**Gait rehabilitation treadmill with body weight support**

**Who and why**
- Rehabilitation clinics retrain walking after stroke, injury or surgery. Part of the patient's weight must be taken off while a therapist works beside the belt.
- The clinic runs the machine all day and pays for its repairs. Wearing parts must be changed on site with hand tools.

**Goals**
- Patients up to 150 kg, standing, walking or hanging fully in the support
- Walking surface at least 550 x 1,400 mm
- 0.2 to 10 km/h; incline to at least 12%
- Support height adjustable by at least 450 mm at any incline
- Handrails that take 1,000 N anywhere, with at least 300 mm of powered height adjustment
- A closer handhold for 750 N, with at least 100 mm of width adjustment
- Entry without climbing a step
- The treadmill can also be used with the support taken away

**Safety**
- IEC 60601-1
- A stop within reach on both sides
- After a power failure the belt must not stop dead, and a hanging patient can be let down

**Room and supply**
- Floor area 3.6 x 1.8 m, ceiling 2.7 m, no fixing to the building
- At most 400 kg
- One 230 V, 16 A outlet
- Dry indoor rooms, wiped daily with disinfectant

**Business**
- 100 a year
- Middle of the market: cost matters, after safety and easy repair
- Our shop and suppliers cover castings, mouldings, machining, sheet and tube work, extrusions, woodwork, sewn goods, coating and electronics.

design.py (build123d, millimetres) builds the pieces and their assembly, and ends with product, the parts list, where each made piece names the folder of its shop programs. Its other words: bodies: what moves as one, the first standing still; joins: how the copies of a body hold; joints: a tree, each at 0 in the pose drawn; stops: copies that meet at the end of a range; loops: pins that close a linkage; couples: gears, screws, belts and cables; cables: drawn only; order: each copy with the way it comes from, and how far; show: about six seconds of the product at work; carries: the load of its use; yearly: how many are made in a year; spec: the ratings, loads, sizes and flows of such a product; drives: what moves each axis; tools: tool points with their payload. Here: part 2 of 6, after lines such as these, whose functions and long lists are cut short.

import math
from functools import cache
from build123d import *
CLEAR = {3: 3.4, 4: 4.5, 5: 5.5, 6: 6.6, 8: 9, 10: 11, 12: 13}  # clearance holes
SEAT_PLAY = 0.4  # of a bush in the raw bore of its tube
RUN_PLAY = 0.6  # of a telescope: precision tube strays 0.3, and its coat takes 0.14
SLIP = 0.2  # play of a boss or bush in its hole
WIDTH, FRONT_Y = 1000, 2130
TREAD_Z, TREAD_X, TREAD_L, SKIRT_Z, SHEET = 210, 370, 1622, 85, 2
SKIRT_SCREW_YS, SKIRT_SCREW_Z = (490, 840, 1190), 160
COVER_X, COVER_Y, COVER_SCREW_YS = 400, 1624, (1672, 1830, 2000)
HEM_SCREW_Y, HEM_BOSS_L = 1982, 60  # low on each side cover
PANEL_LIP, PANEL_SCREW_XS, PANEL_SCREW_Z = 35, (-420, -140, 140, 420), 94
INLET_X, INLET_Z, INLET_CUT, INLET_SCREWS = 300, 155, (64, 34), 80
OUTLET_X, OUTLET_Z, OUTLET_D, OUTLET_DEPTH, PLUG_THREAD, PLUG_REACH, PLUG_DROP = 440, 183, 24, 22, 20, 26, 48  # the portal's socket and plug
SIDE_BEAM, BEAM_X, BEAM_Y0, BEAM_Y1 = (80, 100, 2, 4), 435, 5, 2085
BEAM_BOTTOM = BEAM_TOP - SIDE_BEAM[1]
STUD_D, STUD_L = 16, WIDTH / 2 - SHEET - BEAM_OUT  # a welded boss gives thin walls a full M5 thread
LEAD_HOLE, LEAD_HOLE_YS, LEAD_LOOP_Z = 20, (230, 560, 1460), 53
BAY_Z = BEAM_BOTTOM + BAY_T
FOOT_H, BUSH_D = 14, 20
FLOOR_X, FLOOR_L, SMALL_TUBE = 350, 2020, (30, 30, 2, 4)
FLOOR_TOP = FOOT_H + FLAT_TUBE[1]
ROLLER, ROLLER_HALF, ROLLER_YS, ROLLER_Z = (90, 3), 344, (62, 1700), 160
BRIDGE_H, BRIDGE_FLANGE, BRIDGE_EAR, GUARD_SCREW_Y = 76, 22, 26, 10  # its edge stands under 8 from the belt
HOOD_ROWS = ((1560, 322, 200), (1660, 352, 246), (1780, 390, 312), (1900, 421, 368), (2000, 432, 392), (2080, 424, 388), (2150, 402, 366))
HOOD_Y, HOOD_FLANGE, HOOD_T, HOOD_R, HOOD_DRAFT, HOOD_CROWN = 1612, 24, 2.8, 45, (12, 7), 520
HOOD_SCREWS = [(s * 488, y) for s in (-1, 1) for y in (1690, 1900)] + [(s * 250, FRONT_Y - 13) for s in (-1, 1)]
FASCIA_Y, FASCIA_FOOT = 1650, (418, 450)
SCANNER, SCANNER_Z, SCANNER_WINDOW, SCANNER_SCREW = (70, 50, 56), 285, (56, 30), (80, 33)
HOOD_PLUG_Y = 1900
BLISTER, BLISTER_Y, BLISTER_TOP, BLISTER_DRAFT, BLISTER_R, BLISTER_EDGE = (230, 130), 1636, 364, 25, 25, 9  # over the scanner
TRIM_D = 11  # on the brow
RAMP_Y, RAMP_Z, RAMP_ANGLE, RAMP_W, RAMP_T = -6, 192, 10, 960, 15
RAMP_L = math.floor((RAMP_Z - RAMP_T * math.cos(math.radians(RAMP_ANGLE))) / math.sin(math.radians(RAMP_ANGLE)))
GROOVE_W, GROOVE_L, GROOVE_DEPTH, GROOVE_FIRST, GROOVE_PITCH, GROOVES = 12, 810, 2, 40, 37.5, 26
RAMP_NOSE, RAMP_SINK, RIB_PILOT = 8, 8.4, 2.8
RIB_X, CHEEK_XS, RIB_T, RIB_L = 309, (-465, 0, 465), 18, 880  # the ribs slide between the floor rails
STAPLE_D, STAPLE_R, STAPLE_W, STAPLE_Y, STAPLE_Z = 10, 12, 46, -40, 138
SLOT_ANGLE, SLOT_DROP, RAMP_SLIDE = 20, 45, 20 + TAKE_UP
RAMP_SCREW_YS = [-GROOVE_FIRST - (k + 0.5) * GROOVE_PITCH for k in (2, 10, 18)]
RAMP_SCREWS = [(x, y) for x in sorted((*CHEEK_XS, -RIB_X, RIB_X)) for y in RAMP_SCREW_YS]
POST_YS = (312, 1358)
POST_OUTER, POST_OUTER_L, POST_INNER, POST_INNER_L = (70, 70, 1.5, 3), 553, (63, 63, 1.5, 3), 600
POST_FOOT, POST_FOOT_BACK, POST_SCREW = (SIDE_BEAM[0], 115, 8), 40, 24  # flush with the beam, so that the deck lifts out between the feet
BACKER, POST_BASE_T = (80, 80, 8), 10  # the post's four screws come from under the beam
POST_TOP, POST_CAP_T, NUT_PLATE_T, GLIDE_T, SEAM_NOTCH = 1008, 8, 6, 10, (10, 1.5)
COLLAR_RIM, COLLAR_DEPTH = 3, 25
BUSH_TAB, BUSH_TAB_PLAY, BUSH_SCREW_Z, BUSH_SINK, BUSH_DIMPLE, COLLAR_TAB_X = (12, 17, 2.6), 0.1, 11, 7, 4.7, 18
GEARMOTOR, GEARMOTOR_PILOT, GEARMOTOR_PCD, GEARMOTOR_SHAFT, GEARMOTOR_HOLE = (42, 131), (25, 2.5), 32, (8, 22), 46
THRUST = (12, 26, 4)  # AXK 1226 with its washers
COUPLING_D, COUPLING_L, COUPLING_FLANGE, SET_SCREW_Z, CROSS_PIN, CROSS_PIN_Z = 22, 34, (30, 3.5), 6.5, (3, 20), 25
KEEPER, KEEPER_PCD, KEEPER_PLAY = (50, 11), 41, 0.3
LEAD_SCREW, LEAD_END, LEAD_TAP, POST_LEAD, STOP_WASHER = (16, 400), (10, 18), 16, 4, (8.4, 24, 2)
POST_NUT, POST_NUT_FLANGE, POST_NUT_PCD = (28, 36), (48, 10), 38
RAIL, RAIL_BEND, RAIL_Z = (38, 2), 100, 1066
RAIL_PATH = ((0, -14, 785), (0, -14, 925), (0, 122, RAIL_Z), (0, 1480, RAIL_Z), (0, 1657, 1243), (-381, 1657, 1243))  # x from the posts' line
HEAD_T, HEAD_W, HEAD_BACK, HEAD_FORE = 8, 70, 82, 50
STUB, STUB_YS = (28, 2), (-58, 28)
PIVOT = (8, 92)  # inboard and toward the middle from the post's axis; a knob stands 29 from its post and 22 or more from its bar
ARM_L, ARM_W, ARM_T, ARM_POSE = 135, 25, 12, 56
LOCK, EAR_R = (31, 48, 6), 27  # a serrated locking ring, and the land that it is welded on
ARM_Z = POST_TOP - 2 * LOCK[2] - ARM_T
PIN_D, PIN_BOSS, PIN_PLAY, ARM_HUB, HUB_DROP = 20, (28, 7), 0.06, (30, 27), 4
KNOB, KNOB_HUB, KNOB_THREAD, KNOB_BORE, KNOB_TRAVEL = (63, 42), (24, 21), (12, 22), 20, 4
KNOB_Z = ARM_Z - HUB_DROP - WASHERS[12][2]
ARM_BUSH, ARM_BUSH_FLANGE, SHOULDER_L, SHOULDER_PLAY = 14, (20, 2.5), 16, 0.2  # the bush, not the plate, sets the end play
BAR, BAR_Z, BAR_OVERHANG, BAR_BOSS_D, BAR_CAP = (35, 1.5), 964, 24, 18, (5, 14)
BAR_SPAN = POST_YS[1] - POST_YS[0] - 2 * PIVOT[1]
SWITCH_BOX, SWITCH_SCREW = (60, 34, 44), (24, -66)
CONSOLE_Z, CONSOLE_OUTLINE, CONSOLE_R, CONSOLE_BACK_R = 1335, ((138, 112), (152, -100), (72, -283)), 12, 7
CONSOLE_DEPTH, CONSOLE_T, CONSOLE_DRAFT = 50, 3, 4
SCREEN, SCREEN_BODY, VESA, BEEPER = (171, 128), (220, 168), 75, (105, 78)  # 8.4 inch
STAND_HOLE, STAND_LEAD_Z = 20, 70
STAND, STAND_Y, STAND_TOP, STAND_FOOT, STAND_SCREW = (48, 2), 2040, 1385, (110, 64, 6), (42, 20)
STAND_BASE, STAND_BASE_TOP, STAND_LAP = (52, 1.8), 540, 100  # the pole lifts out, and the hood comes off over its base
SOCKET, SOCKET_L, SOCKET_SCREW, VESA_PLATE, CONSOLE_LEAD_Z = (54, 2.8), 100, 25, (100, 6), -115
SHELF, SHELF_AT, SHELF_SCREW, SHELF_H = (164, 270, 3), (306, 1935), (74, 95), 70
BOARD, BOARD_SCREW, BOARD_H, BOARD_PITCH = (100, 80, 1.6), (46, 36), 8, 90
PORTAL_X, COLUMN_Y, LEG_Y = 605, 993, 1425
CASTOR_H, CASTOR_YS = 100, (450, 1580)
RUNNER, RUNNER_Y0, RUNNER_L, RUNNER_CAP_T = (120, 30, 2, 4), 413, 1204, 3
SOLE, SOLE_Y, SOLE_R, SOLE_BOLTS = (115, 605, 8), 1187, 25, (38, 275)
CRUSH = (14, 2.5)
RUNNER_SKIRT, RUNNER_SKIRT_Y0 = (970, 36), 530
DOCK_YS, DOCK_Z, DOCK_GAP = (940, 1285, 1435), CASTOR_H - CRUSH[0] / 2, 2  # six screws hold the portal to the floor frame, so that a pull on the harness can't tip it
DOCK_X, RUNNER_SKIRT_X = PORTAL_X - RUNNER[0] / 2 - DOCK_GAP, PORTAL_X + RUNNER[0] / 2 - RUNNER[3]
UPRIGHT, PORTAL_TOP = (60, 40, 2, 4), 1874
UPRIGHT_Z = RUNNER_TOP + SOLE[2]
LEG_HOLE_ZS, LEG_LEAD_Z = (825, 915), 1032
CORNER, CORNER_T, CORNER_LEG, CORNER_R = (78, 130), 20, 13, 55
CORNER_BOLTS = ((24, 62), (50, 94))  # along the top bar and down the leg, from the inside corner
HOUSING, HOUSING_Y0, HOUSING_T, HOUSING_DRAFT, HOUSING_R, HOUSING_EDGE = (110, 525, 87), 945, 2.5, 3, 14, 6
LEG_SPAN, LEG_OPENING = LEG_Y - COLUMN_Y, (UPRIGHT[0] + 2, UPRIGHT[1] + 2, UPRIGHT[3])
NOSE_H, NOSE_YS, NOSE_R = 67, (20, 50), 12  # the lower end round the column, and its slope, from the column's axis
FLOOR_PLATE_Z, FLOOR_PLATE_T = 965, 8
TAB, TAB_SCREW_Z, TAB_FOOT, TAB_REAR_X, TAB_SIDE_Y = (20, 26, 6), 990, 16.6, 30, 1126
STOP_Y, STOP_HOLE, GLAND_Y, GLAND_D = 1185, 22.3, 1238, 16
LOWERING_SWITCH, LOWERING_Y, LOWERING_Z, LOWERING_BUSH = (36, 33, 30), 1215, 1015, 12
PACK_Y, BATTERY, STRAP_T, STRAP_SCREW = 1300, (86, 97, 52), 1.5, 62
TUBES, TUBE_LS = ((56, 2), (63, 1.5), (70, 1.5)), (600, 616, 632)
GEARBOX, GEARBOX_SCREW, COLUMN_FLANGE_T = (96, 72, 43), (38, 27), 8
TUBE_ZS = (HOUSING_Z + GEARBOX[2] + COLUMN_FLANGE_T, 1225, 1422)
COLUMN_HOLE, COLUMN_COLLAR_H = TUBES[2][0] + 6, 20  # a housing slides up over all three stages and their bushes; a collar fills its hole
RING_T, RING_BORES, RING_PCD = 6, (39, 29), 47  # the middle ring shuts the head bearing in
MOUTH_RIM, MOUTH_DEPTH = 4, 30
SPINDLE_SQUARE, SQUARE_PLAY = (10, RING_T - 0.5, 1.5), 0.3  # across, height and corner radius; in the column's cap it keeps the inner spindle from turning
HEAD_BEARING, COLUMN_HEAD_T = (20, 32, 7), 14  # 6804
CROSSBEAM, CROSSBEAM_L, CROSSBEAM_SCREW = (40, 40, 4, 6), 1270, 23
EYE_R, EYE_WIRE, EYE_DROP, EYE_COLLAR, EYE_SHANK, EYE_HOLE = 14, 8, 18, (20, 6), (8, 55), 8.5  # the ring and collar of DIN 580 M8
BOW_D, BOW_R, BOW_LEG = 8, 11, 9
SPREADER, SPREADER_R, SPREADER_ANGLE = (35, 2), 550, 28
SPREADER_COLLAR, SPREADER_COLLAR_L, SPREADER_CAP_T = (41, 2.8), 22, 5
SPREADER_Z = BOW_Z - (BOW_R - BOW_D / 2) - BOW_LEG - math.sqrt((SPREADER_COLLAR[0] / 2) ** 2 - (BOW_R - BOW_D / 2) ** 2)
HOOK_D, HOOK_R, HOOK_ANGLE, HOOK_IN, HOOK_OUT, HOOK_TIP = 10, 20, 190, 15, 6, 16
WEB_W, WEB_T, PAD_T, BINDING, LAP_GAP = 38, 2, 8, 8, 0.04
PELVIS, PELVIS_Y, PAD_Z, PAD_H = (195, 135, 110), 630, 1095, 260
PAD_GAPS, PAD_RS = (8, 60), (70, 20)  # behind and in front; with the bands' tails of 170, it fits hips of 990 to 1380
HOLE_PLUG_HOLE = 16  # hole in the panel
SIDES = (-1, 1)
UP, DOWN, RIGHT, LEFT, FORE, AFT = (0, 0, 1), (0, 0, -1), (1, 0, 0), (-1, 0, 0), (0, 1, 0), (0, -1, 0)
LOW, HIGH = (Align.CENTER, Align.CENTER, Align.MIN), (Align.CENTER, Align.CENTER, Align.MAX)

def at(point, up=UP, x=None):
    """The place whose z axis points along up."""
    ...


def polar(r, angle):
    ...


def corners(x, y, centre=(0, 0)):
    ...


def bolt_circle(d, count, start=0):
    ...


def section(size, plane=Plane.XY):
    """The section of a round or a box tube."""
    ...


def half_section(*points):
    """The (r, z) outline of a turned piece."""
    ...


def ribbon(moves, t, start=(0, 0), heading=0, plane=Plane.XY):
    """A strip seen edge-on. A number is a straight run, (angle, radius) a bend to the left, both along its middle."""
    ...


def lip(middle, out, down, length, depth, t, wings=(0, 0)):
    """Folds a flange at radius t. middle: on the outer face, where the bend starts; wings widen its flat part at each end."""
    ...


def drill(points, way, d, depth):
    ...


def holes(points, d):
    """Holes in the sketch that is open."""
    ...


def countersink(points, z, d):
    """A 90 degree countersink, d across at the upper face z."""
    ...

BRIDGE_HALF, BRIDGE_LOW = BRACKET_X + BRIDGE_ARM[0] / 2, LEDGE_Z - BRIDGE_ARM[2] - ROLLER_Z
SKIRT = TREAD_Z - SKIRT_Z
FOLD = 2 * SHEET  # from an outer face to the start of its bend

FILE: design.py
def make_tread(side):
    """Slides in from the side, round the posts' feet. x runs from the side beam's middle; the upper face is z = 0."""
    inner, edge, (foot_w, foot_l, _) = TREAD_X - BEAM_X, WIDTH / 2 - BEAM_X - FOLD, POST_FOOT
    with BuildPart() as tread:
        with BuildSketch():
            Polygon((inner, FOLD), (edge - SHEET, FOLD), (edge - SHEET, FOLD + SHEET), (edge, FOLD + SHEET), (edge, TREAD_L), (inner, TREAD_L), align=None)
            with Locations(*[(foot_w / 2 + 1, y + k * (foot_l / 2 - POST_FOOT_BACK)) for y, k in zip(POST_YS, (1, -1))]):
                RectangleRounded(2 * foot_w, foot_l + 2, 4, align=(Align.MAX, Align.CENTER), mode=Mode.SUBTRACT)
        extrude(amount=-SHEET)
        lip((edge, (FOLD + SHEET + TREAD_L) / 2, 0), RIGHT, DOWN, TREAD_L - FOLD - SHEET, SKIRT, SHEET, (FOLD + SHEET, 0))
        lip(((inner + edge - SHEET) / 2, FOLD, 0), AFT, DOWN, edge - SHEET - inner, SKIRT, SHEET, (0, FOLD - 0.5))
        drill([(edge + FOLD, y, SKIRT_SCREW_Z - TREAD_Z) for y in SKIRT_SCREW_YS], LEFT, CLEAR[5], SHEET)
        with Locations((BRIDGE_HALF + 3 - BEAM_X, 0, ROLLER_Z + BRIDGE_EAR + 2 - TREAD_Z)):  # for the bridge's ear
            Box(BRIDGE_HALF + 3 - TREAD_X, SHEET, SKIRT, align=(Align.MAX, Align.MIN, Align.MAX), mode=Mode.SUBTRACT)
        if side < 0:
            mirror(about=Plane.YZ, mode=Mode.REPLACE)
    return tread.part


def make_right_tread():
    return make_tread(1)


def make_left_tread():
    return make_tread(-1)


CLINCH_HOLE = 5.4


def make_side_cover(side):
    edge, length = WIDTH / 2 - BEAM_X - FOLD, FRONT_Y - COVER_Y
    with BuildPart() as cover:
        with BuildSketch():
            with Locations((edge, 0)):
                Rectangle(edge + BEAM_X - COVER_X, length, align=(Align.MAX, Align.MIN))
                Rectangle(edge + BEAM_X - TREAD_X, FASCIA_Y + SHEET - COVER_Y, align=(Align.MAX, Align.MIN))  # carries the tread's edge on to the fascia
            holes([(0, y - COVER_Y) for y in COVER_SCREW_YS], CLEAR[5])
            holes([(x - BEAM_X, y - COVER_Y) for x, y in HOOD_SCREWS if x > COVER_X], CLINCH_HOLE)
        extrude(amount=-SHEET)
        lip((edge, length / 2, 0), RIGHT, DOWN, length, SKIRT, SHEET)
        drill([(edge + FOLD, HEM_SCREW_Y - COVER_Y, BEAM_BOTTOM - STUD_D / 2 - TREAD_Z)], LEFT, CLEAR[5], SHEET)
        if side < 0:
            mirror(about=Plane.YZ, mode=Mode.REPLACE)
    return cover.part


def make_right_side_cover():
    return make_side_cover(1)


def make_left_side_cover():
    return make_side_cover(-1)


def make_front_panel():
    """The outer face is y = 0 and the upper z = 0"""
    with BuildPart() as panel:
        with BuildSketch(Plane.XZ):
            with Locations((0, -FOLD)):
                Rectangle(2 * COVER_X - 2, SHEET, align=(Align.CENTER, Align.MAX))
            with Locations((0, -FOLD - SHEET)):
                Rectangle(WIDTH - 2 * SHEET - 1, SKIRT - FOLD - SHEET, align=(Align.CENTER, Align.MAX))
            holes([(x, PANEL_SCREW_Z - TREAD_Z) for x in PANEL_SCREW_XS], CLEAR[5])
            holes([(INLET_X + s * INLET_SCREWS / 2, INLET_Z - TREAD_Z) for s in SIDES], CLINCH_HOLE)
            holes([(OUTLET_X, OUTLET_Z - TREAD_Z)], OUTLET_D + 0.3)
            with Locations((INLET_X, INLET_Z - TREAD_Z)):
                RectangleRounded(*INLET_CUT, 2, mode=Mode.SUBTRACT)
            with Locations((-80, INLET_Z - TREAD_Z)), GridLocations(20, 0, 26, 1):
                SlotOverall(60, 6, rotation=90, mode=Mode.SUBTRACT)
        extrude(amount=SHEET)
        lip((0, 0, -FOLD), UP, AFT, 2 * COVER_X - 2, PANEL_LIP, SHEET)
        drill([(x, y - FRONT_Y, 0) for x, y in HOOD_SCREWS if abs(x) < COVER_X], DOWN, CLINCH_HOLE, SHEET)
    return panel.part


HOOD_ORIGIN = (0, HOOD_Y, TREAD_Z)


def hood_blister(inset):
    (w, length), deep = BLISTER, 50
    grow = deep * math.tan(math.radians(BLISTER_DRAFT)) - inset / math.cos(math.radians(BLISTER_DRAFT))
    with BuildPart() as blister:
        with BuildSketch(Plane.XY.offset(BLISTER_TOP - TREAD_Z - deep)), Locations((0, BLISTER_Y - HOOD_Y + length / 2)):
            RectangleRounded(w + 2 * grow, length + 2 * grow, BLISTER_R + grow)
        extrude(amount=deep - inset, taper=BLISTER_DRAFT)
        fillet(blister.edges().group_by(Axis.Z)[-1], BLISTER_EDGE - inset)
    return blister.part


@cache
def hood_body(inset):
    """The hood's dome, set in from its outer skin; it runs on below the flange and behind the brow."""
    rows = [(y - HOOD_Y, top - TREAD_Z, edge - TREAD_Z) for y, top, edge in HOOD_ROWS]
    side, fore = (math.radians(a) for a in HOOD_DRAFT)
    half, nose, low, high = WIDTH / 2 - HOOD_FLANGE - inset / math.cos(side), FRONT_Y - HOOD_Y - HOOD_FLANGE - inset / math.cos(fore), -120, 260
    blister = hood_blister(inset)
    with BuildPart() as dome:
        for k, (y, top, edge) in enumerate(rows):
            before, after = rows[max(k - 1, 0)], rows[min(k + 1, len(rows) - 1)]
            rise, rise_edge = ((after[i] - before[i]) / (after[0] - before[0]) for i in (1, 2))
            top, edge = top - inset * math.hypot(1, rise), edge - inset * math.hypot(1, rise_edge, 2 * (top - edge) / HOOD_CROWN)
            with BuildSketch(Plane.XZ.offset(-y)):
                with BuildLine():
                    ThreePointArc((-HOOD_CROWN, edge), (0, top), (HOOD_CROWN, edge))
                    Polyline((HOOD_CROWN, edge), (HOOD_CROWN, 2 * low), (-HOOD_CROWN, 2 * low), (-HOOD_CROWN, edge))
                make_face()
        loft()
        with BuildSketch(Plane.XZ):
            Polygon(*[(s * (half - z * math.tan(side)), z) for s, z in ((-1, low), (1, low), (1, high), (-1, high))], align=None)
        extrude(amount=700, both=True, mode=Mode.INTERSECT)
        with BuildSketch(Plane.YZ):
            Polygon((-30, low), (nose - low * math.tan(fore), low), (nose - high * math.tan(fore), high), (-30, high), align=None)
        extrude(amount=HOOD_CROWN, both=True, mode=Mode.INTERSECT)
        fillet([e for e in dome.edges() if e.center().Y > -29 and e.center().Z > low + 1], HOOD_R - inset)
        add(blister)
    return dome.part


def hood_plug_seat():
    """On the hood's crown, square to its skin."""
    point, normal = max(hood_body(0).find_intersection_points(Axis((0, HOOD_PLUG_Y - HOOD_Y, 0), UP)), key=lambda hit: hit[0].Z)
    return Plane(point, RIGHT, (0, normal.Y, normal.Z))


def make_hood():
    length = FRONT_Y - HOOD_Y - 2
    with BuildPart() as hood:
        add(hood_body(0))
        Box(WIDTH - 4, length, HOOD_T, align=(Align.CENTER, Align.MIN, Align.MIN))
        add(hood_body(HOOD_T), mode=Mode.SUBTRACT)
        Box(WIDTH, FRONT_Y, 300, align=(Align.CENTER, Align.MIN, Align.MIN), mode=Mode.INTERSECT)
        drill([(x, y - HOOD_Y, HOOD_T) for x, y in HOOD_SCREWS], DOWN, 5, HOOD_T)
        drill([(0, STAND_Y - HOOD_Y, 300)], DOWN, STAND_BASE[0] + 2, 150)
        with Locations(hood_plug_seat()):
            Cylinder(HOLE_PLUG_HOLE / 2, 4 * HOOD_T, mode=Mode.SUBTRACT)
    return hood.part


def make_brow_trim():
    """Rubber edge trim, pushed on the hood's cut edge."""
    brow = split(hood_body(HOOD_T / 2), Plane.XY.offset(HOOD_T + TRIM_D / 4)).intersect(Face.make_rect(2 * WIDTH, 2 * WIDTH, Plane.XZ.offset(-1)))
    path = Wire([e for e in brow.edges() if e.center().Z > TRIM_D])
    bead, hood = wire_along(path, TRIM_D), make_hood()
    with BuildPart() as trim:
        add(bead)
        add(hood, mode=Mode.SUBTRACT)
    return trim.part


FASCIA_SIDE, FASCIA_TOP = ((465, FOLD + SHEET), (465, 20), (456, 42), (440, 55)), 132  # 3 to 5 inside the hood


def make_fascia():
    """The rear face is y = 0, and the feet stand on z = 0."""
    left = [(-x, z) for x, z in FASCIA_SIDE]
    with BuildPart() as fascia:
        with BuildSketch(Plane.XZ):
            with BuildLine():
                Polyline(*reversed(FASCIA_SIDE), *left)
                ThreePointArc(left[-1], (0, FASCIA_TOP), FASCIA_SIDE[-1])
            make_face()
            with Locations((0, FOLD + SHEET)):
                Rectangle(2 * FASCIA_FOOT[0] - 10, FOLD, align=(Align.CENTER, Align.MAX))  # down to 4.5 over the belt
                with GridLocations(sum(FASCIA_FOOT), 0, 2, 1):
                    Rectangle(FASCIA_FOOT[1] - FASCIA_FOOT[0], SHEET, align=(Align.CENTER, Align.MAX))
            with Locations((0, BLISTER_TOP - TREAD_Z - HOOD_T - 4)):
                RectangleRounded(BLISTER[0] - 20, 40, 8, align=(Align.CENTER, Align.MAX))
            with Locations((0, SCANNER_Z - TREAD_Z)):
                RectangleRounded(*SCANNER_WINDOW, 6, mode=Mode.SUBTRACT)
            holes([(s * SCANNER_SCREW[0], SCANNER_Z - TREAD_Z + SCANNER_SCREW[1]) for s in SIDES], CLEAR[5])
        extrude(amount=-SHEET)
        for s in SIDES:
            lip((s * sum(FASCIA_FOOT) / 2, 0, FOLD), DOWN, FORE, FASCIA_FOOT[1] - FASCIA_FOOT[0], 34, SHEET)
        drill([(s * BEAM_X, COVER_SCREW_YS[0] - FASCIA_Y, 0) for s in SIDES], UP, CLEAR[5], SHEET)
    return fascia.part


# ---- Ramp


def make_ramp_board():
    """The walking face is z = 0, and the board runs down from y = 0."""
    with BuildPart() as board:
        Box(RAMP_W, RAMP_L, RAMP_T, align=(Align.CENTER, Align.MAX, Align.MAX))
        chamfer(board.edges().group_by(Axis.Y)[0].sort_by(Axis.Z)[-1], RAMP_NOSE)
        with BuildSketch():
            with Locations(*[(0, -GROOVE_FIRST - k * GROOVE_PITCH) for k in range(GROOVES)]):
                SlotOverall(GROOVE_L, GROOVE_W)
        extrude(amount=-GROOVE_DEPTH, mode=Mode.SUBTRACT)
        drill([(*p, 0) for p in RAMP_SCREWS], DOWN, CLEAR[4], RAMP_T)
        countersink(RAMP_SCREWS, 0, RAMP_SINK)
    return board.part


RAMP_PLACE = Pos(0, RAMP_Y, RAMP_Z) * Rot(RAMP_ANGLE, 0, 0)


def on_ramp(along, depth):
    """(y, z) of a point so far down the ramp and under its walking face."""
    point = (RAMP_PLACE * Pos(0, -along, -depth)).position
    return point.Y, point.Z


def drill_pilots():
    drill([(0, *on_ramp(-y, RAMP_T)) for y in RAMP_SCREW_YS], (0, *polar(1, RAMP_ANGLE - 90)), RIB_PILOT, 28)


SLOT_WAY = Vector(math.tan(math.radians(SLOT_ANGLE)), -1)  # (y, z), for each millimetre that the staple sinks


def make_ramp_rib():
    """Slides on the floor, hooked over the rear floor tie and over its staple"""
    top, toe, lip_y, nose_z = on_ramp(0, RAMP_T), on_ramp(RIB_L, RAMP_T), SMALL_TUBE[0] + RAMP_SLIDE + 0.5, FLOOR_TOP + 18
    staple = Vector(STAPLE_Y, STAPLE_Z)
    elbow = staple + SLOT_WAY * SLOT_DROP
    with BuildPart() as rib:
        with BuildSketch(Plane.YZ) as outline:
            Polygon((toe[0], 0), (-0.5, 0), (-0.5, FLOOR_TOP), (lip_y, FLOOR_TOP), (lip_y, 20), (lip_y + 24, 20), (lip_y + 24, nose_z), (top[0], nose_z), top, toe, align=None)
            fillet([v for v in outline.vertices() if abs(v.Y - FLOOR_TOP) < 1], SMALL_TUBE[3])
            fillet([v for v in outline.vertices() if abs(v.Y - nose_z) < 1], 10)
            SlotCenterPoint((staple + elbow) / 2, elbow, STAPLE_D + 0.6, mode=Mode.SUBTRACT)
            SlotCenterPoint((0, elbow.Y), elbow, STAPLE_D + 4, mode=Mode.SUBTRACT)  # the way out
        extrude(amount=RIB_T / 2, both=True)
        drill_pilots()
    return rib.part


def make_ramp_cheek():
    """Stands under the board's middle and its edges, so that a step there doesn't tip the ramp"""
    top, toe = on_ramp(6, RAMP_T), on_ramp(RIB_L, RAMP_T)
    with BuildPart() as cheek:
        with BuildSketch(Plane.YZ):
            Polygon((toe[0], 0), (top[0], 0), top, toe, align=None)
        extrude(amount=RIB_T / 2, both=True)
        drill_pilots()
    return cheek.part


# ---- Rail posts, handrails and inner bars


KEEPER_SCREWS, GEARMOTOR_SCREWS = bolt_circle(KEEPER_PCD, 2), bolt_circle(GEARMOTOR_PCD, 4, 45)


def make_post_foot():
    """Carries the post's drive, which is built on it in the open."""
    with BuildPart() as foot:
        with BuildSketch():
            with Locations((0, POST_FOOT[1] / 2 - POST_FOOT_BACK)):
                RectangleRounded(*POST_FOOT[:2], 4)
            holes([(0, 0)], 10)
            holes(corners(POST_SCREW, POST_SCREW), CLEAR[8])
            holes(GEARMOTOR_SCREWS, CLEAR[4])
            holes(KEEPER_SCREWS, 4)
        extrude(amount=POST_FOOT[2])
        countersink(GEARMOTOR_SCREWS, POST_FOOT[2], 9.4)  # ISO 10642 M4
        drill([(0, 0, 0)], UP, GEARMOTOR_PILOT[0] + 0.2, GEARMOTOR_PILOT[1] + 0.5)
    return foot.part


def make_post_base():
    with BuildPart() as base:
        with BuildSketch():
            RectangleRounded(*POST_OUTER[:2], POST_OUTER[3])
            holes([(0, 0)], KEEPER[0] + 1)
            holes(corners(POST_SCREW, POST_SCREW), 8)
        extrude(amount=POST_BASE_T)
    return base.part


def tab_seats(width, z, across=0):
    """On the outer faces of a bush's two tabs, square to them; width: the tube's."""
    return [Plane((s * across, s * (width / 2 + BUSH_TAB[2]), z), RIGHT, (0, s, 0)) for s in SIDES]


def sink_tabs(seats):
    for seat in seats:
        drill([seat.origin], -seat.z_dir, CLEAR[3], BUSH_DIMPLE)
        with Locations(seat):
            Cone(CLEAR[3] / 2, BUSH_SINK / 2, (BUSH_SINK - CLEAR[3]) / 2, align=HIGH, mode=Mode.SUBTRACT)


def make_post_outer_tube():
    with BuildPart() as tube:
        extrude(section(POST_OUTER), amount=POST_OUTER_L)
        for seat in tab_seats(POST_OUTER[1], POST_OUTER_L - BUSH_SCREW_Z, COLLAR_TAB_X):
            drill([seat.origin], -seat.z_dir, 3, BUSH_TAB[2] + POST_OUTER[2])
    return tube.part


def make_post_inner_tube():
    with BuildPart() as tube:
        extrude(section(POST_INNER), amount=POST_INNER_L)
    return tube.part


def make_post_collar():
    (w, _, wall, r), (tab_w, tab_l, tab_t) = POST_OUTER, BUSH_TAB
    with BuildPart() as collar:
        with BuildSketch():
            RectangleRounded(w - 2 * wall - SEAT_PLAY, w - 2 * wall - SEAT_PLAY, r - wall)
        extrude(amount=-COLLAR_DEPTH)
        chamfer(collar.edges().group_by(Axis.Z)[0], 0.6)
        with Locations((w / 2, 0)):  # clear of the seam, which the tube's drill jig puts on a side wall
            Box(w - POST_INNER[0], SEAM_NOTCH[0], COLLAR_DEPTH, align=HIGH, mode=Mode.SUBTRACT)
        with BuildSketch():
            RectangleRounded(w, w, r)
            with Locations(*[(s * COLLAR_TAB_X, s * w / 2) for s in SIDES]):
                Rectangle(tab_w, 2 * tab_t)
        extrude(amount=COLLAR_RIM)
        with Locations(*[(s * COLLAR_TAB_X, s * (w + tab_t + BUSH_TAB_PLAY) / 2) for s in SIDES]):
            Box(tab_w, tab_t - BUSH_TAB_PLAY, tab_l, align=HIGH)
        with BuildSketch():
            RectangleRounded(POST_INNER[0] + RUN_PLAY, POST_INNER[1] + RUN_PLAY, POST_INNER[3])
        extrude(amount=COLLAR_DEPTH, both=True, mode=Mode.SUBTRACT)
        sink_tabs(tab_seats(w, -BUSH_SCREW_Z, COLLAR_TAB_X))
    return collar.part


def make_post_glide():
    w = POST_OUTER[0] - 2 * POST_OUTER[2] - RUN_PLAY
    with BuildPart() as glide:
        with BuildSketch():
            RectangleRounded(w, w, 4)
            with PolarLocations(w / 2, 4):  # clear of the tube's seam, on whichever side it lies
                Rectangle(2 * SEAM_NOTCH[1], SEAM_NOTCH[0], mode=Mode.SUBTRACT)
            holes([(0, 0)], POST_NUT[0] + 0.2)
            holes(bolt_circle(POST_NUT_PCD, 4, 45), CLEAR[5])
        extrude(amount=GLIDE_T)
    return glide.part


def make_nut_plate():
    with BuildPart() as plate:
        with BuildSketch():
            RectangleRounded(*POST_INNER[:2], POST_INNER[3])
            holes([(0, 0)], POST_NUT[0] + 0.2)
            holes(bolt_circle(POST_NUT_PCD, 4, 45), 5)
        extrude(amount=NUT_PLATE_T)
    return plate.part


def make_post_cap():
    with BuildPart() as cap:
        with BuildSketch():
            RectangleRounded(*POST_INNER[:2], POST_INNER[3])
            holes(corners(POST_SCREW, POST_SCREW), 6)
            holes([(0, 0)], STOP_WASHER[1] + 4)  # the stop washer goes in here
        extrude(amount=POST_CAP_T)
    return cap.part


def make_coupling():
    r, spigot, bore, seat = COUPLING_D / 2, THRUST[0] / 2 - 0.05, GEARMOTOR_SHAFT[0] / 2, LEAD_END[0] / 2
    step, flange, flange_t = COUPLING_L - LEAD_END[1] - 1, COUPLING_FLANGE[0] / 2, COUPLING_FLANGE[1]
    with BuildPart() as coupling:
        revolve(half_section((bore, 0.5 - THRUST[2]), (spigot, 0.5 - THRUST[2]), (spigot, 0), (flange, 0), (flange, flange_t), (r, flange_t), (r, COUPLING_L - 0.5), (r - 0.5, COUPLING_L),
                             (seat + 0.3, COUPLING_L), (seat, COUPLING_L - 0.3), (seat, step), (bore, step)))
        drill([(0, r, SET_SCREW_Z)], AFT, 5, r)
        drill([(0, r, CROSS_PIN_Z)], AFT, CROSS_PIN[0], 2 * r)
    return coupling.part


def make_coupling_keeper():
    """Shuts in the coupling's flange, so that a pull on the rail goes to the foot and not to the motor's shaft"""
    r, h, pocket, bore = KEEPER[0] / 2, KEEPER[1], COUPLING_FLANGE[0] / 2 + 0.5, COUPLING_D / 2 + 0.5
    deep = THRUST[2] + COUPLING_FLANGE[1] + KEEPER_PLAY
    with BuildPart() as keeper:
        revolve(half_section((pocket + 0.5, 0), (r, 0), (r, h), (bore, h), (bore, deep), (pocket, deep), (pocket, 0.5)))
        drill([(*p, h) for p in KEEPER_SCREWS], DOWN, CLEAR[4], h)
    return keeper.part


def make_head_plate():
    w, ear = HEAD_W / 2, (-PIVOT[0], PIVOT[1])
    with BuildPart() as plate:
        with BuildSketch() as outline:
            Polygon((-w, -HEAD_BACK), (w, -HEAD_BACK), (w, HEAD_FORE), (ear[0] + EAR_R, ear[1] + EAR_R), (-w, ear[1] + EAR_R), align=None)
            fillet(outline.vertices(), 8)
            holes(corners(POST_SCREW, POST_SCREW), CLEAR[6])
            holes([ear], PIN_D + SLIP)
            holes([(s * SWITCH_SCREW[0], SWITCH_SCREW[1]) for s in SIDES], CLEAR[4])
        extrude(amount=HEAD_T / 2, both=True)
    return plate.part


STUB_H = RAIL_Z - POST_TOP - HEAD_T


def make_rail_stub():
    with BuildPart() as stub:
        extrude(section(STUB), amount=STUB_H - 13.5)
        with Locations((0, 0, STUB_H)):  # coped to the rail
            Cylinder(RAIL[0] / 2, 2 * STUB[0], rotation=(90, 0, 0), mode=Mode.SUBTRACT)
    return stub.part


def rail_points(side):
    return [(side * x, y, z - RAIL_Z) for x, y, z in RAIL_PATH]


def make_rail(side):
    with BuildPart() as rail:
        with BuildLine() as path:
            FilletPolyline(*rail_points(side), radius=RAIL_BEND)
        sweep(section(RAIL, Plane(rail_points(side)[0])), path.line)
    return rail.part


def make_right_rail():
    return make_rail(1)


def make_left_rail():
    return make_rail(-1)


PIN_SHOULDER, PIN_END = (z - POST_TOP - HEAD_T for z in (ARM_Z - HUB_DROP + 2, KNOB_Z - KNOB_THREAD[1] - KNOB_TRAVEL))
PIN_RELIEF, PIN_TAP = (9.4, 3), (15, 19)


def make_arm_pin():
    """Its boss stands on the head plate, at z = 0."""
    r, boss, stud = (PIN_D - PIN_PLAY) / 2, PIN_BOSS[0] / 2, KNOB_THREAD[0] / 2
    relief, under = PIN_RELIEF[0] / 2, PIN_SHOULDER - PIN_RELIEF[1]
    with BuildPart() as pin:
        revolve(half_section((0, PIN_BOSS[1]), (boss - 1, PIN_BOSS[1]), (boss, PIN_BOSS[1] - 1), (boss, 0), (r, 0), (r, PIN_SHOULDER + 1), (r - 1, PIN_SHOULDER),
                             (relief, PIN_SHOULDER), (relief, under), (stud, under), (stud, PIN_END + 1), (stud - 1, PIN_END), (3, PIN_END),
                             (3, PIN_END + PIN_TAP[0]), (2.5, PIN_END + PIN_TAP[0]), (2.5, PIN_END + PIN_TAP[1] - 1.5), (0, PIN_END + PIN_TAP[1])))
    return pin.part


def make_arm_hub():
    (d, length), bore = ARM_HUB, PIN_D / 2
    with BuildPart() as hub:
        revolve(half_section((bore, 0), (d / 2, 0), (d / 2, length - 0.5), (d / 2 - 0.5, length), (bore + 0.5, length), (bore, length - 0.5)))
    return hub.part


def make_arm_bush():
    """Its flange lies on the arm, at z = 0"""
    (across, t), r, bore = ARM_BUSH_FLANGE, ARM_BUSH / 2 + 0.02, 5.05
    end = t + SHOULDER_PLAY - SHOULDER_L
    with BuildPart() as bush:
        revolve(half_section((bore, end), (r - 0.4, end), (r, end + 1), (r, 0), (across / 2, 0), (across / 2, t), (bore, t)))
    return bush.part


def make_swing_arm():
    with BuildPart() as arm:
        with BuildSketch() as outline:
            with Locations((ARM_L / 2, 0)):
                SlotCenterToCenter(ARM_L, ARM_W)
            Circle(EAR_R)
            fillet(outline.vertices().sort_by_distance((EAR_R, 0, 0))[:2], 10)
            holes([(0, 0)], ARM_HUB[0] + SLIP)
            holes([(ARM_L, 0)], ARM_BUSH)
        extrude(amount=ARM_T)
    return arm.part


def make_inner_bar():
    with BuildPart() as bar:
        extrude(section(BAR, Plane.XZ), amount=BAR_SPAN / 2 + BAR_OVERHANG, both=True)
        drill([(0, s * BAR_SPAN / 2, BAR[0] / 2) for s in SIDES], DOWN, BAR_BOSS_D + SLIP, BAR[0])
    return bar.part


BAR_PIN_Z = ARM_Z + ARM_T + ARM_BUSH_FLANGE[1] - SHOULDER_L
BAR_BOSS_L, BAR_BOSS_TAP = BAR_PIN_Z - BAR_Z + BAR[0] / 2 - 1, 15


def make_bar_boss():
    with BuildPart() as boss:
        Cylinder(BAR_BOSS_D / 2, BAR_BOSS_L, align=HIGH)
        Hole(3.4)
        drill([(0, 0, 0)], DOWN, 8, BAR_BOSS_TAP)
        drill([(0, -BAR_BOSS_D / 2, BAR_Z - BAR_PIN_Z)], FORE, 6, BAR_BOSS_D)  # for the cap's screw
    return boss.part


def make_bar_cap():
    r, spigot, (head, deep) = BAR[0] / 2, BAR[0] / 2 - BAR[1] - 1, BAR_CAP  # the spigot clears the tube's seam
    with BuildPart() as cap:
        revolve(half_section((CLEAR[6] / 2, -deep), (spigot - 1, -deep), (spigot, 1 - deep), (spigot, 0), (r, 0), (r, head - 2), (r - 2, head), (CLEAR[6] / 2, head)))
    return cap.part


# ---- Console; z points from its face toward its back, y up


def console_outline(inset, z=0):
    with BuildSketch(Plane.XY.offset(z)) as outline:
        Polygon(*[(-x, y) for x, y in CONSOLE_OUTLINE], *reversed(CONSOLE_OUTLINE), align=None)
        fillet(outline.vertices(), CONSOLE_R)
        if inset:
            offset(amount=-inset)
    return outline.sketch


@cache
def console_body(inset):
    lean = math.tan(math.radians(CONSOLE_DRAFT))
    with BuildPart() as body:
        extrude(console_outline(inset - 6 * lean, -6), amount=CONSOLE_DEPTH - inset + 6, taper=CONSOLE_DRAFT)
        fillet(body.edges().group_by(Axis.Z)[-1], CONSOLE_BACK_R - inset)
    return body.part


def make_console_shell():
    with BuildPart() as shell:
        add(console_body(0))
        add(console_body(CONSOLE_T), mode=Mode.SUBTRACT)
        split(bisect_by=Plane.XY.offset(0.1))
        drill([(*p, CONSOLE_DEPTH) for p in corners(VESA / 2, VESA / 2)], DOWN, CLEAR[4], CONSOLE_T)
        drill([(0, CONSOLE_LEAD_Z, CONSOLE_DEPTH)], DOWN, STAND_HOLE, CONSOLE_T)
    return shell.part


def make_console_face():
    """Bonded to the touch panel, and comes out of the shell with it."""
    with BuildPart() as face:
        with BuildSketch():
            add(console_outline(0))
            RectangleRounded(SCREEN[0] + 1, SCREEN[1] + 1, 2, mode=Mode.SUBTRACT)
            holes([BEEPER], 7)
        extrude(amount=-CONSOLE_T)
    return face.part


STAND_Z = BAY_Z + STAND_FOOT[2]
POLE_Z = STAND_BASE_TOP - STAND_LAP
SOCKET_SCREW_ZS, BASE_SCREW_ZS = ([z + s * SOCKET_SCREW for s in SIDES] for z in (CONSOLE_Z, POLE_Z + STAND_LAP / 2))


def make_console_stand():
    with BuildPart() as stand:
        extrude(section(STAND), amount=STAND_TOP - POLE_Z)
        drill([(0, STAND[0] / 2, z - POLE_Z) for z in SOCKET_SCREW_ZS + BASE_SCREW_ZS], AFT, STUD_D + SLIP, 8)
        drill([(0, -STAND[0] / 2, CONSOLE_Z + CONSOLE_LEAD_Z - POLE_Z)], FORE, STAND_HOLE, 8)
    return stand.part


def make_stand_base():
    with BuildPart() as base:
        extrude(section(STAND_BASE), amount=STAND_BASE_TOP - STAND_Z)
        drill([(0, STAND_BASE[0] / 2, z - STAND_Z) for z in BASE_SCREW_ZS], AFT, CLEAR[5], 5)
        drill([(STAND_BASE[0] / 2, 0, STAND_LEAD_Z)], LEFT, STAND_HOLE, 8)
    return base.part

def make_stand_foot():
    with BuildPart() as foot:
        with BuildSketch():
            RectangleRounded(*STAND_FOOT[:2], 8)
            holes(corners(*STAND_SCREW), CLEAR[5])
        extrude(amount=STAND_FOOT[2])
    return foot.part


def make_console_socket():
    with BuildPart() as socket:
        extrude(section(SOCKET), amount=SOCKET_L / 2, both=True)
        drill([(0, SOCKET[0] / 2, z - CONSOLE_Z) for z in SOCKET_SCREW_ZS], AFT, CLEAR[5], 5)
    return socket.part


def make_console_plate():
    with BuildPart() as plate:  # VESA 75
        with BuildSketch():
            RectangleRounded(VESA_PLATE[0], VESA_PLATE[0] + 10, 8)
            holes(corners(VESA / 2, VESA / 2), CLEAR[4])
        extrude(amount=VESA_PLATE[1])
    return plate.part


# ---- Boards

SHELF_BOARDS = [(0, k * BOARD_PITCH) for k in (-1, 0, 1)]


def make_board_shelf():
    with BuildPart() as shelf:
        with BuildSketch():
            RectangleRounded(*SHELF[:2], 5)
            holes(corners(*SHELF_SCREW), CLEAR[4])
            holes([p for board in SHELF_BOARDS for p in corners(*BOARD_SCREW, board)], 3)
        extrude(amount=SHELF[2])
    return shelf.part


def make_drive_board():
    with BuildPart() as board:
        with BuildSketch():
            Rectangle(*BOARD[:2])
            holes(corners(*BOARD_SCREW), 3.2)
        extrude(amount=BOARD[2])
    return board.part


# ---- Portal

SOLE_HOLES = [(s * SOLE_BOLTS[0], k * SOLE_BOLTS[1]) for s in SIDES for k in (-1, 0, 1)]


def make_runner():
    top = RUNNER[1] / 2
    with BuildPart() as runner:
        extrude(section(RUNNER, Plane.XZ), amount=-RUNNER_L)
        drill([(0, y - RUNNER_Y0, -top) for y in CASTOR_YS], UP, BUSH_D + SLIP, RUNNER[2])
        drill([(x, y + SOLE_Y - RUNNER_Y0, top) for x, y in SOLE_HOLES], DOWN, CRUSH[0] + SLIP, RUNNER[1])
    return runner.part


def make_runner_cap():
    with BuildPart() as cap:
        with BuildSketch():
            RectangleRounded(*RUNNER[:2], RUNNER[3])
        extrude(amount=RUNNER_CAP_T)
    return cap.part


def make_runner_skirt():
    """Hangs under the runner's outer edge, between the castors' sweeps; its upper rear corner is the origin."""
    with BuildPart() as skirt:
        with BuildSketch(Plane.YZ):
            Rectangle(*RUNNER_SKIRT, align=(Align.MIN, Align.MAX))
            with Locations(*[(y - RUNNER_SKIRT_Y0, 0) for y in DOCK_YS]):  # the dock sleeves pass, and take the screws' heads
                SlotCenterToCenter(CRUSH[0], CRUSH[0] + SLIP, rotation=90, mode=Mode.SUBTRACT)
        extrude(amount=SHEET / 2, both=True)
    return skirt.part


def make_crush_sleeve(length):
    with BuildPart() as sleeve:  # keeps a bolt from flattening its tube
        extrude(section(CRUSH), amount=length)
    return sleeve.part


def make_runner_sleeve():
    return make_crush_sleeve(RUNNER[1])


def make_corner_sleeve():
    return make_crush_sleeve(UPRIGHT[0])


def make_post_sleeve():
    return make_crush_sleeve(SIDE_BEAM[1])


def make_dock_sleeve():
    return make_crush_sleeve(RUNNER_SKIRT_X - DOCK_X)


def make_sole_plate():
    with BuildPart() as plate:
        with BuildSketch():
            RectangleRounded(*SOLE[:2], SOLE_R)
            holes(SOLE_HOLES, CLEAR[8])
        extrude(amount=SOLE[2])
    return plate.part


def make_short_upright():
    with BuildPart() as upright:
        extrude(section(UPRIGHT), amount=FLOOR_PLATE_Z - UPRIGHT_Z)
    return upright.part


CORNER_X, CORNER_Z = PORTAL_X - UPRIGHT[0] / 2, PORTAL_TOP - UPRIGHT[0]


def make_portal_leg(side):
    w, d, wall, _ = UPRIGHT
    with BuildPart() as leg:
        extrude(section(UPRIGHT), amount=PORTAL_TOP - UPRIGHT_Z + w)
        split(bisect_by=Plane((0, 0, PORTAL_TOP - UPRIGHT_Z - w / 2), z_dir=(side, 0, -1)))
        drill([(w / 2, 0, CORNER_Z - z - UPRIGHT_Z) for z in CORNER_BOLTS[1]], LEFT, CRUSH[0] + SLIP, w)
        drill([(0, -d / 2, z - UPRIGHT_Z) for z in LEG_HOLE_ZS], FORE, 6, wall)
        drill([(0, -d / 2, LEG_LEAD_Z - UPRIGHT_Z)], FORE, LEAD_HOLE, wall)
    return leg.part


def make_right_leg():
    return make_portal_leg(1)


def make_left_leg():
    return make_portal_leg(-1)


def make_top_bar():
    w = UPRIGHT[0]
    with BuildPart() as bar:
        extrude(section((UPRIGHT[1], w, *UPRIGHT[2:]), Plane.YZ), amount=PORTAL_X + w, both=True)
        for s in SIDES:
            split(bisect_by=Plane((s * PORTAL_X, 0, 0), z_dir=(-s, 0, 1)))
        drill([(s * (CORNER_X - x), 0, w / 2) for s in SIDES for x in CORNER_BOLTS[0]], DOWN, CRUSH[0] + SLIP, w)
    return bar.part


def make_corner_bracket():
    """The portal's inside corner is the origin; the arms run along x and y."""
    (a, b), leg = CORNER, CORNER_LEG
    with BuildPart() as bracket:
        with BuildSketch() as outline:
            Polygon((0, 0), (a, 0), (a, leg), (leg, leg), (leg, b), (0, b), align=None)
            fillet(outline.vertices().sort_by_distance((leg, leg, 0))[0], CORNER_R)
        extrude(amount=CORNER_T / 2, both=True)
        drill([(x, 0, 0) for x in CORNER_BOLTS[0][1:]], FORE, 8, 20)
        drill([(0, y, 0) for y in CORNER_BOLTS[1]], RIGHT, 8, 20)
        drill([(CORNER_BOLTS[0][0], 0, 0)], FORE, 8, 14)
        drill([(CORNER_BOLTS[0][0], 0, 0)], FORE, 6.8, 18)
    return bracket.part


HOUSING_MID = HOUSING_Y0 + HOUSING[1] / 2 - COLUMN_Y
PACK = (0, PACK_Y - COLUMN_Y)
STRAP_SCREWS = corners(18, STRAP_SCREW, PACK)


def make_housing_floor():
    """The column's axis is the origin."""
    with BuildPart() as floor:
        with BuildSketch():
            with Locations((0, HOUSING_MID)):
                RectangleRounded(HOUSING[0] - 2 * HOUSING_T - 1.6, HOUSING[1] - 2 * HOUSING_T - 1.6, HOUSING_R - HOUSING_T)
            with Locations((0, LEG_SPAN)):
                RectangleRounded(UPRIGHT[0] + SLIP, UPRIGHT[1] + SLIP, UPRIGHT[3], mode=Mode.SUBTRACT)
            holes(corners(*GEARBOX_SCREW), 8)
            holes(corners(*reversed(BOARD_SCREW), PACK), 3)
            holes(STRAP_SCREWS, 4)
        extrude(amount=FLOOR_PLATE_T)
    return floor.part


def make_cover_tab():
    with BuildPart() as tab:
        with BuildSketch():
            with Locations((0, -TAB_FOOT)):
                Rectangle(*TAB[:2], align=(Align.CENTER, Align.MIN))
            holes([(0, 0)], 5)
        extrude(amount=-TAB[2])
    return tab.part


@cache
def housing_body(inset):
    """Set in from the outer skin, and running on below the rim. The column's axis is the origin, and the rim z = 0."""
    (w, l, h), below = HOUSING, 6
    grow = below * math.tan(math.radians(HOUSING_DRAFT)) - inset
    shift = inset * math.tan(math.atan2(h - NOSE_H, NOSE_YS[1] - NOSE_YS[0]) / 2)
    foot, brow = (NOSE_YS[0] + shift, NOSE_H - inset), (NOSE_YS[1] + shift, h - inset)
    with BuildPart() as body:
        with BuildSketch(Plane.XY.offset(-below)), Locations((0, HOUSING_MID)):
            RectangleRounded(w + 2 * grow, l + 2 * grow, HOUSING_R + grow)
        extrude(amount=h + 2 * below, taper=HOUSING_DRAFT)
        with BuildSketch(Plane.YZ) as side:
            Polygon((-l, -below), (l, -below), (l, brow[1]), brow, foot, (-l, foot[1]), align=None)
            for corner, r in ((foot, NOSE_R + inset), (brow, NOSE_R - inset)):
                fillet(side.vertices().sort_by_distance((*corner, 0))[0], r)
        extrude(amount=w, both=True, mode=Mode.INTERSECT)
        tops = [f for f in body.faces() if f.normal_at().Z > 0.5]
        fillet([e for f in tops for e in f.edges() if sum(e in top.edges() for top in tops) == 1], HOUSING_EDGE - inset)
    return body.part


def on_wall(way, along, z):
    """A place on a housing's outer wall, square to it; way: LEFT, RIGHT or AFT; along: x or y."""
    out, lean = Vector(way), math.tan(math.radians(HOUSING_DRAFT))
    rim = Vector(along, HOUSING_Y0 - COLUMN_Y) if way == AFT else Vector(out.X * HOUSING[0] / 2, along - COLUMN_Y)
    return Plane(rim + (Vector(UP) - out * lean) * (z - FLOOR_PLATE_Z), Vector(UP).cross(out), out + Vector(UP) * lean)


HOUSING_SCREWS = [*[on_wall(AFT, s * TAB_REAR_X, TAB_SCREW_Z) for s in SIDES], *[on_wall(way, TAB_SIDE_Y, TAB_SCREW_Z) for way in (LEFT, RIGHT)]]
LOWERING_SEAT = on_wall(LEFT, LOWERING_Y, LOWERING_Z)


def make_housing_cover(right):
    h = HOUSING[2]
    with BuildPart() as cover:
        add(housing_body(0))
        add(housing_body(HOUSING_T), mode=Mode.SUBTRACT)
        split(bisect_by=Plane.XY)
        with BuildSketch(Plane.XY.offset(h)):
            Circle(COLUMN_HOLE / 2)
            with Locations((0, STOP_Y - COLUMN_Y)):
                Circle(STOP_HOLE / 2)
            with Locations((0, LEG_SPAN)):
                RectangleRounded(*LEG_OPENING)
        extrude(amount=-h, mode=Mode.SUBTRACT)
        for seat in HOUSING_SCREWS:
            drill([seat.origin], -seat.z_dir, CLEAR[5], 2 * HOUSING_T)
        if right:
            drill([(0, GLAND_Y - COLUMN_Y, h)], DOWN, GLAND_D + SLIP, HOUSING_T)
            drill([LOWERING_SEAT.origin], -LOWERING_SEAT.z_dir, LOWERING_BUSH + SLIP, 2 * HOUSING_T)
    return cover.part


def make_right_housing():
    return make_housing_cover(True)


def make_left_housing():
    return make_housing_cover(False)


def make_battery_strap():
    t, (w, length, h) = STRAP_T, BATTERY
    r, span, half = 1.5 * t, length + t + 0.4, w / 2 - t + 0.2
    foot = STRAP_SCREW + 8 - span / 2 - r
    with BuildPart() as strap:
        moves = [foot, (90, r), h - 2 * r, (-90, r), span - 2 * r, (-90, r), h - 2 * r, (90, r), foot]
        extrude(ribbon(moves, t, (-STRAP_SCREW - 8, t / 2), plane=Plane.YZ), amount=half, both=True)
        for s in SIDES:
            lip((s * half, 0, h + t), (s, 0, 0), DOWN, 60, 16, t)
        drill([(x, y - PACK[1], 0) for x, y in STRAP_SCREWS], UP, CLEAR[4], t)
    return strap.part


# ---- Lifting columns and beam


def make_column_flange():
    with BuildPart() as flange:
        with BuildSketch():
            RectangleRounded(*GEARBOX[:2], 8)
            holes([(0, 0)], 24)
            holes(corners(*GEARBOX_SCREW), CLEAR[8])
        extrude(amount=COLUMN_FLANGE_T)
    return flange.part


def make_column_tube(stage):
    with BuildPart() as tube:
        extrude(section(TUBES[stage]), amount=TUBE_LS[stage])
        if stage:
            drill([(0, TUBES[stage][0] / 2, BUSH_SCREW_Z)], AFT, 3, TUBES[stage][0])
    return tube.part


def make_lower_tube():
    return make_column_tube(0)


def make_middle_tube():
    return make_column_tube(1)


def make_top_tube():
    return make_column_tube(2)


def make_tube_ring(stage):
    with BuildPart() as ring:
        with BuildSketch():
            Circle(TUBES[stage][0] / 2)
            holes([(0, 0)], RING_BORES[stage])
            holes(bolt_circle(RING_PCD, 3), 4)
        extrude(amount=RING_T)
    return ring.part


def make_lower_ring():
    return make_tube_ring(0)


def make_middle_ring():
    return make_tube_ring(1)


def bore_of(stage):
    return TUBES[stage][0] - 2 * TUBES[stage][1]


def make_column_glide():
    r = (bore_of(1) - RUN_PLAY) / 2
    with BuildPart() as glide:
        revolve(half_section((RING_BORES[0] / 2, 0), (r, 0), (r, GLIDE_T - 1), (r - 1, GLIDE_T), (RING_BORES[0] / 2, GLIDE_T)))
        drill([(*p, GLIDE_T) for p in bolt_circle(RING_PCD, 3)], DOWN, CLEAR[4], GLIDE_T)
    return glide.part


def make_column_head():
    r, seat, h = (bore_of(2) - RUN_PLAY) / 2, HEAD_BEARING[1] / 2 - 0.04, COLUMN_HEAD_T
    with BuildPart() as head:
        revolve(half_section((seat + 0.4, 0), (r, 0), (r, h - 1), (r - 1, h), (seat - 1.5, h), (seat - 1.5, HEAD_BEARING[2]), (seat, HEAD_BEARING[2]), (seat, 0.4)))
        drill([(*p, h) for p in bolt_circle(RING_PCD, 3)], DOWN, CLEAR[4], h)
    return head.part


def make_mouth_bush(stage):
    """Guides and wipes the next smaller tube, and is screwed to its own."""
    rim, seat, bore = TUBES[stage][0] / 2, (bore_of(stage) - SEAT_PLAY) / 2, (TUBES[stage - 1][0] + RUN_PLAY) / 2
    tab_w, tab_l, tab_t = BUSH_TAB
    with BuildPart() as bush:
        revolve(half_section((bore, -MOUTH_RIM), (rim + tab_t, -MOUTH_RIM), (rim + tab_t, tab_l), (rim + BUSH_TAB_PLAY, tab_l), (rim + BUSH_TAB_PLAY, 0), (bore, 0)))
        Box(tab_w, 4 * rim, 2 * tab_l, mode=Mode.INTERSECT)
        revolve(half_section((bore, -MOUTH_RIM), (rim, -MOUTH_RIM), (rim, 0), (seat, 0), (seat, MOUTH_DEPTH - 0.5), (seat - 0.5, MOUTH_DEPTH), (bore, MOUTH_DEPTH)))
        sink_tabs(tab_seats(2 * rim, BUSH_SCREW_Z))
    return bush.part


def make_middle_bush():
    return make_mouth_bush(1)


def make_top_bush():
    return make_mouth_bush(2)


def make_column_collar():
    """Stands on the column's flange, clear of its weld; the housing shuts its rim in."""
    r, bore, h = COLUMN_HOLE / 2 - 0.4, (TUBES[0][0] + RUN_PLAY) / 2, COLUMN_COLLAR_H
    rim, rim_h = COLUMN_HOLE / 2 + 1.5, FLOOR_PLATE_Z + NOSE_H - HOUSING_T - TUBE_ZS[0] - 0.4
    with BuildPart() as collar:
        revolve(half_section((r - 3, 0), (rim, 0), (rim, rim_h), (r, rim_h), (r, h - 3), (r - 3, h), (bore, h), (bore, h - 6), (r - 3, h - 10)))
    return collar.part


def make_column_cap():
    square = SPINDLE_SQUARE[0] + SQUARE_PLAY
    with BuildPart() as cap:
        with BuildSketch():
            Circle(TUBES[2][0] / 2)
            RectangleRounded(square, square, SPINDLE_SQUARE[2], mode=Mode.SUBTRACT)
            holes([(CROSSBEAM_SCREW, 0)], 6)
        extrude(amount=RING_T)
    return cap.part


def make_crossbeam():
    h, wall = CROSSBEAM[1] / 2, CROSSBEAM[2]
    spindles, screws = [s * PORTAL_X for s in SIDES], [s * (PORTAL_X - CROSSBEAM_SCREW) for s in SIDES]
    with BuildPart() as beam:
        extrude(section(CROSSBEAM, Plane.YZ), amount=CROSSBEAM_L / 2, both=True)
        drill([(0, 0, h)], DOWN, EYE_HOLE, 2 * h)
        drill([(x, 0, -h) for x in spindles], UP, CLEAR[8], wall)
        drill([(x, 0, -h) for x in screws], UP, CLEAR[6], wall)
        drill([(x, 0, h) for x in spindles], DOWN, 22, wall)  # for the socket spanner
        drill([(x, 0, h) for x in screws], DOWN, 12, wall)
    return beam.part


# ---- Spreader


def make_spreader():
    with BuildPart() as bar:
        with BuildLine(Plane.XZ) as path:
            CenterArc((0, -SPREADER_R), SPREADER_R, 90 - SPREADER_ANGLE, 2 * SPREADER_ANGLE)
        sweep(section(SPREADER, Plane(path.line @ 0, z_dir=path.line % 0)), path.line)
    return bar.part


def make_spreader_collar():
    with BuildPart() as collar:
        extrude(section(SPREADER_COLLAR, Plane.YZ), amount=SPREADER_COLLAR_L / 2, both=True)
    return collar.part


def make_spreader_bow():
    with BuildPart() as bow:
        with BuildLine(Plane.YZ) as path:
            Line((-BOW_R, -BOW_LEG), (-BOW_R, 0))
            ThreePointArc((-BOW_R, 0), (0, BOW_R), (BOW_R, 0))
            Line((BOW_R, 0), (BOW_R, -BOW_LEG))
        with BuildSketch(Plane((0, -BOW_R, -BOW_LEG))):
            Circle(BOW_D / 2)
        sweep(path=path.line)
    return bow.part


def make_spreader_cap():
    with BuildPart() as cap:
        with BuildSketch():
            Circle(SPREADER[0] / 2)
            holes([(0, 0)], HOOK_D + SLIP)
        extrude(amount=SPREADER_CAP_T)
    return cap.part


def make_spreader_hook():
    """The shank runs along z from the tube's end, and the hook curls toward x."""
    out = SPREADER_CAP_T + HOOK_OUT
    with BuildPart() as hook:
        with BuildLine(Plane.XZ) as path:
            Line((0, -HOOK_IN), (0, out))
            curl = JernArc((0, out), (0, 1), HOOK_R, -HOOK_ANGLE)
            Line(curl @ 1, curl @ 1 + (curl % 1) * HOOK_TIP)
        with BuildSketch(Plane.XY.offset(-HOOK_IN)):
            Circle(HOOK_D / 2)
        sweep(path=path.line)
    return hook.part


def spreader_end(side):
    x, z = polar(SPREADER_R, 90 - SPREADER_ANGLE)
    c, s = polar(1, SPREADER_ANGLE)
    return at((side * x, COLUMN_Y, SPREADER_Z - SPREADER_R + z), (side * c, 0, -s), (side * s, 0, c))




def laid(*rounds):
    """Webbing drawn taut round one (centre, radius) after another, to the left where the radius is positive; its two ends have none."""
    headings, runs = [], []
    for (a, ra), (b, rb) in zip(rounds, rounds[1:]):
        span = Vector(b) - Vector(a)
        headings.append(math.degrees(math.atan2(span.Y, span.X) - math.asin((rb - ra) / span.length)))
        runs.append(math.sqrt(span.length**2 - (rb - ra) ** 2))
    moves = runs[:1]
    for (_, r), before, after, run in zip(rounds[1:], headings, headings[1:], runs[1:]):
        moves += [((after - before) % math.copysign(360, r), abs(r)), run]
    extrude(ribbon(moves, WEB_T, rounds[0][0], headings[0]), amount=WEB_W / 2, both=True)
    return headings[-1]


def corner_of(size, i, j):
    return Vector(i * (size[0] - size[2]), j * (size[1] - size[2]))


def end_on(centre, r, angle):
    """Where webbing ends that lies on a round."""
    return centre + Vector(polar(math.hypot(r, 3), angle)), 0


def pelvic_layer(inset, t, hem=BINDING):
    """The right half, set in by hem from the outer edge of its binding."""
    (w, d, r), gaps = PELVIS, [gap + hem for gap in PAD_GAPS]
    bend = (90, r - inset - t / 2)
    with BuildPart() as layer:
        extrude(ribbon([w - r - gaps[0], bend, 2 * (d - r), bend, w - r - gaps[1]], t, (gaps[0], inset + t / 2 - d)), amount=PAD_H / 2 - hem, both=True)
        for gap, corner in zip(gaps, PAD_RS):
            fillet([e for e in layer.edges().filter_by(Axis.Y) if abs(e.center().X - gap) < 0.1], corner - hem)
    return layer.part
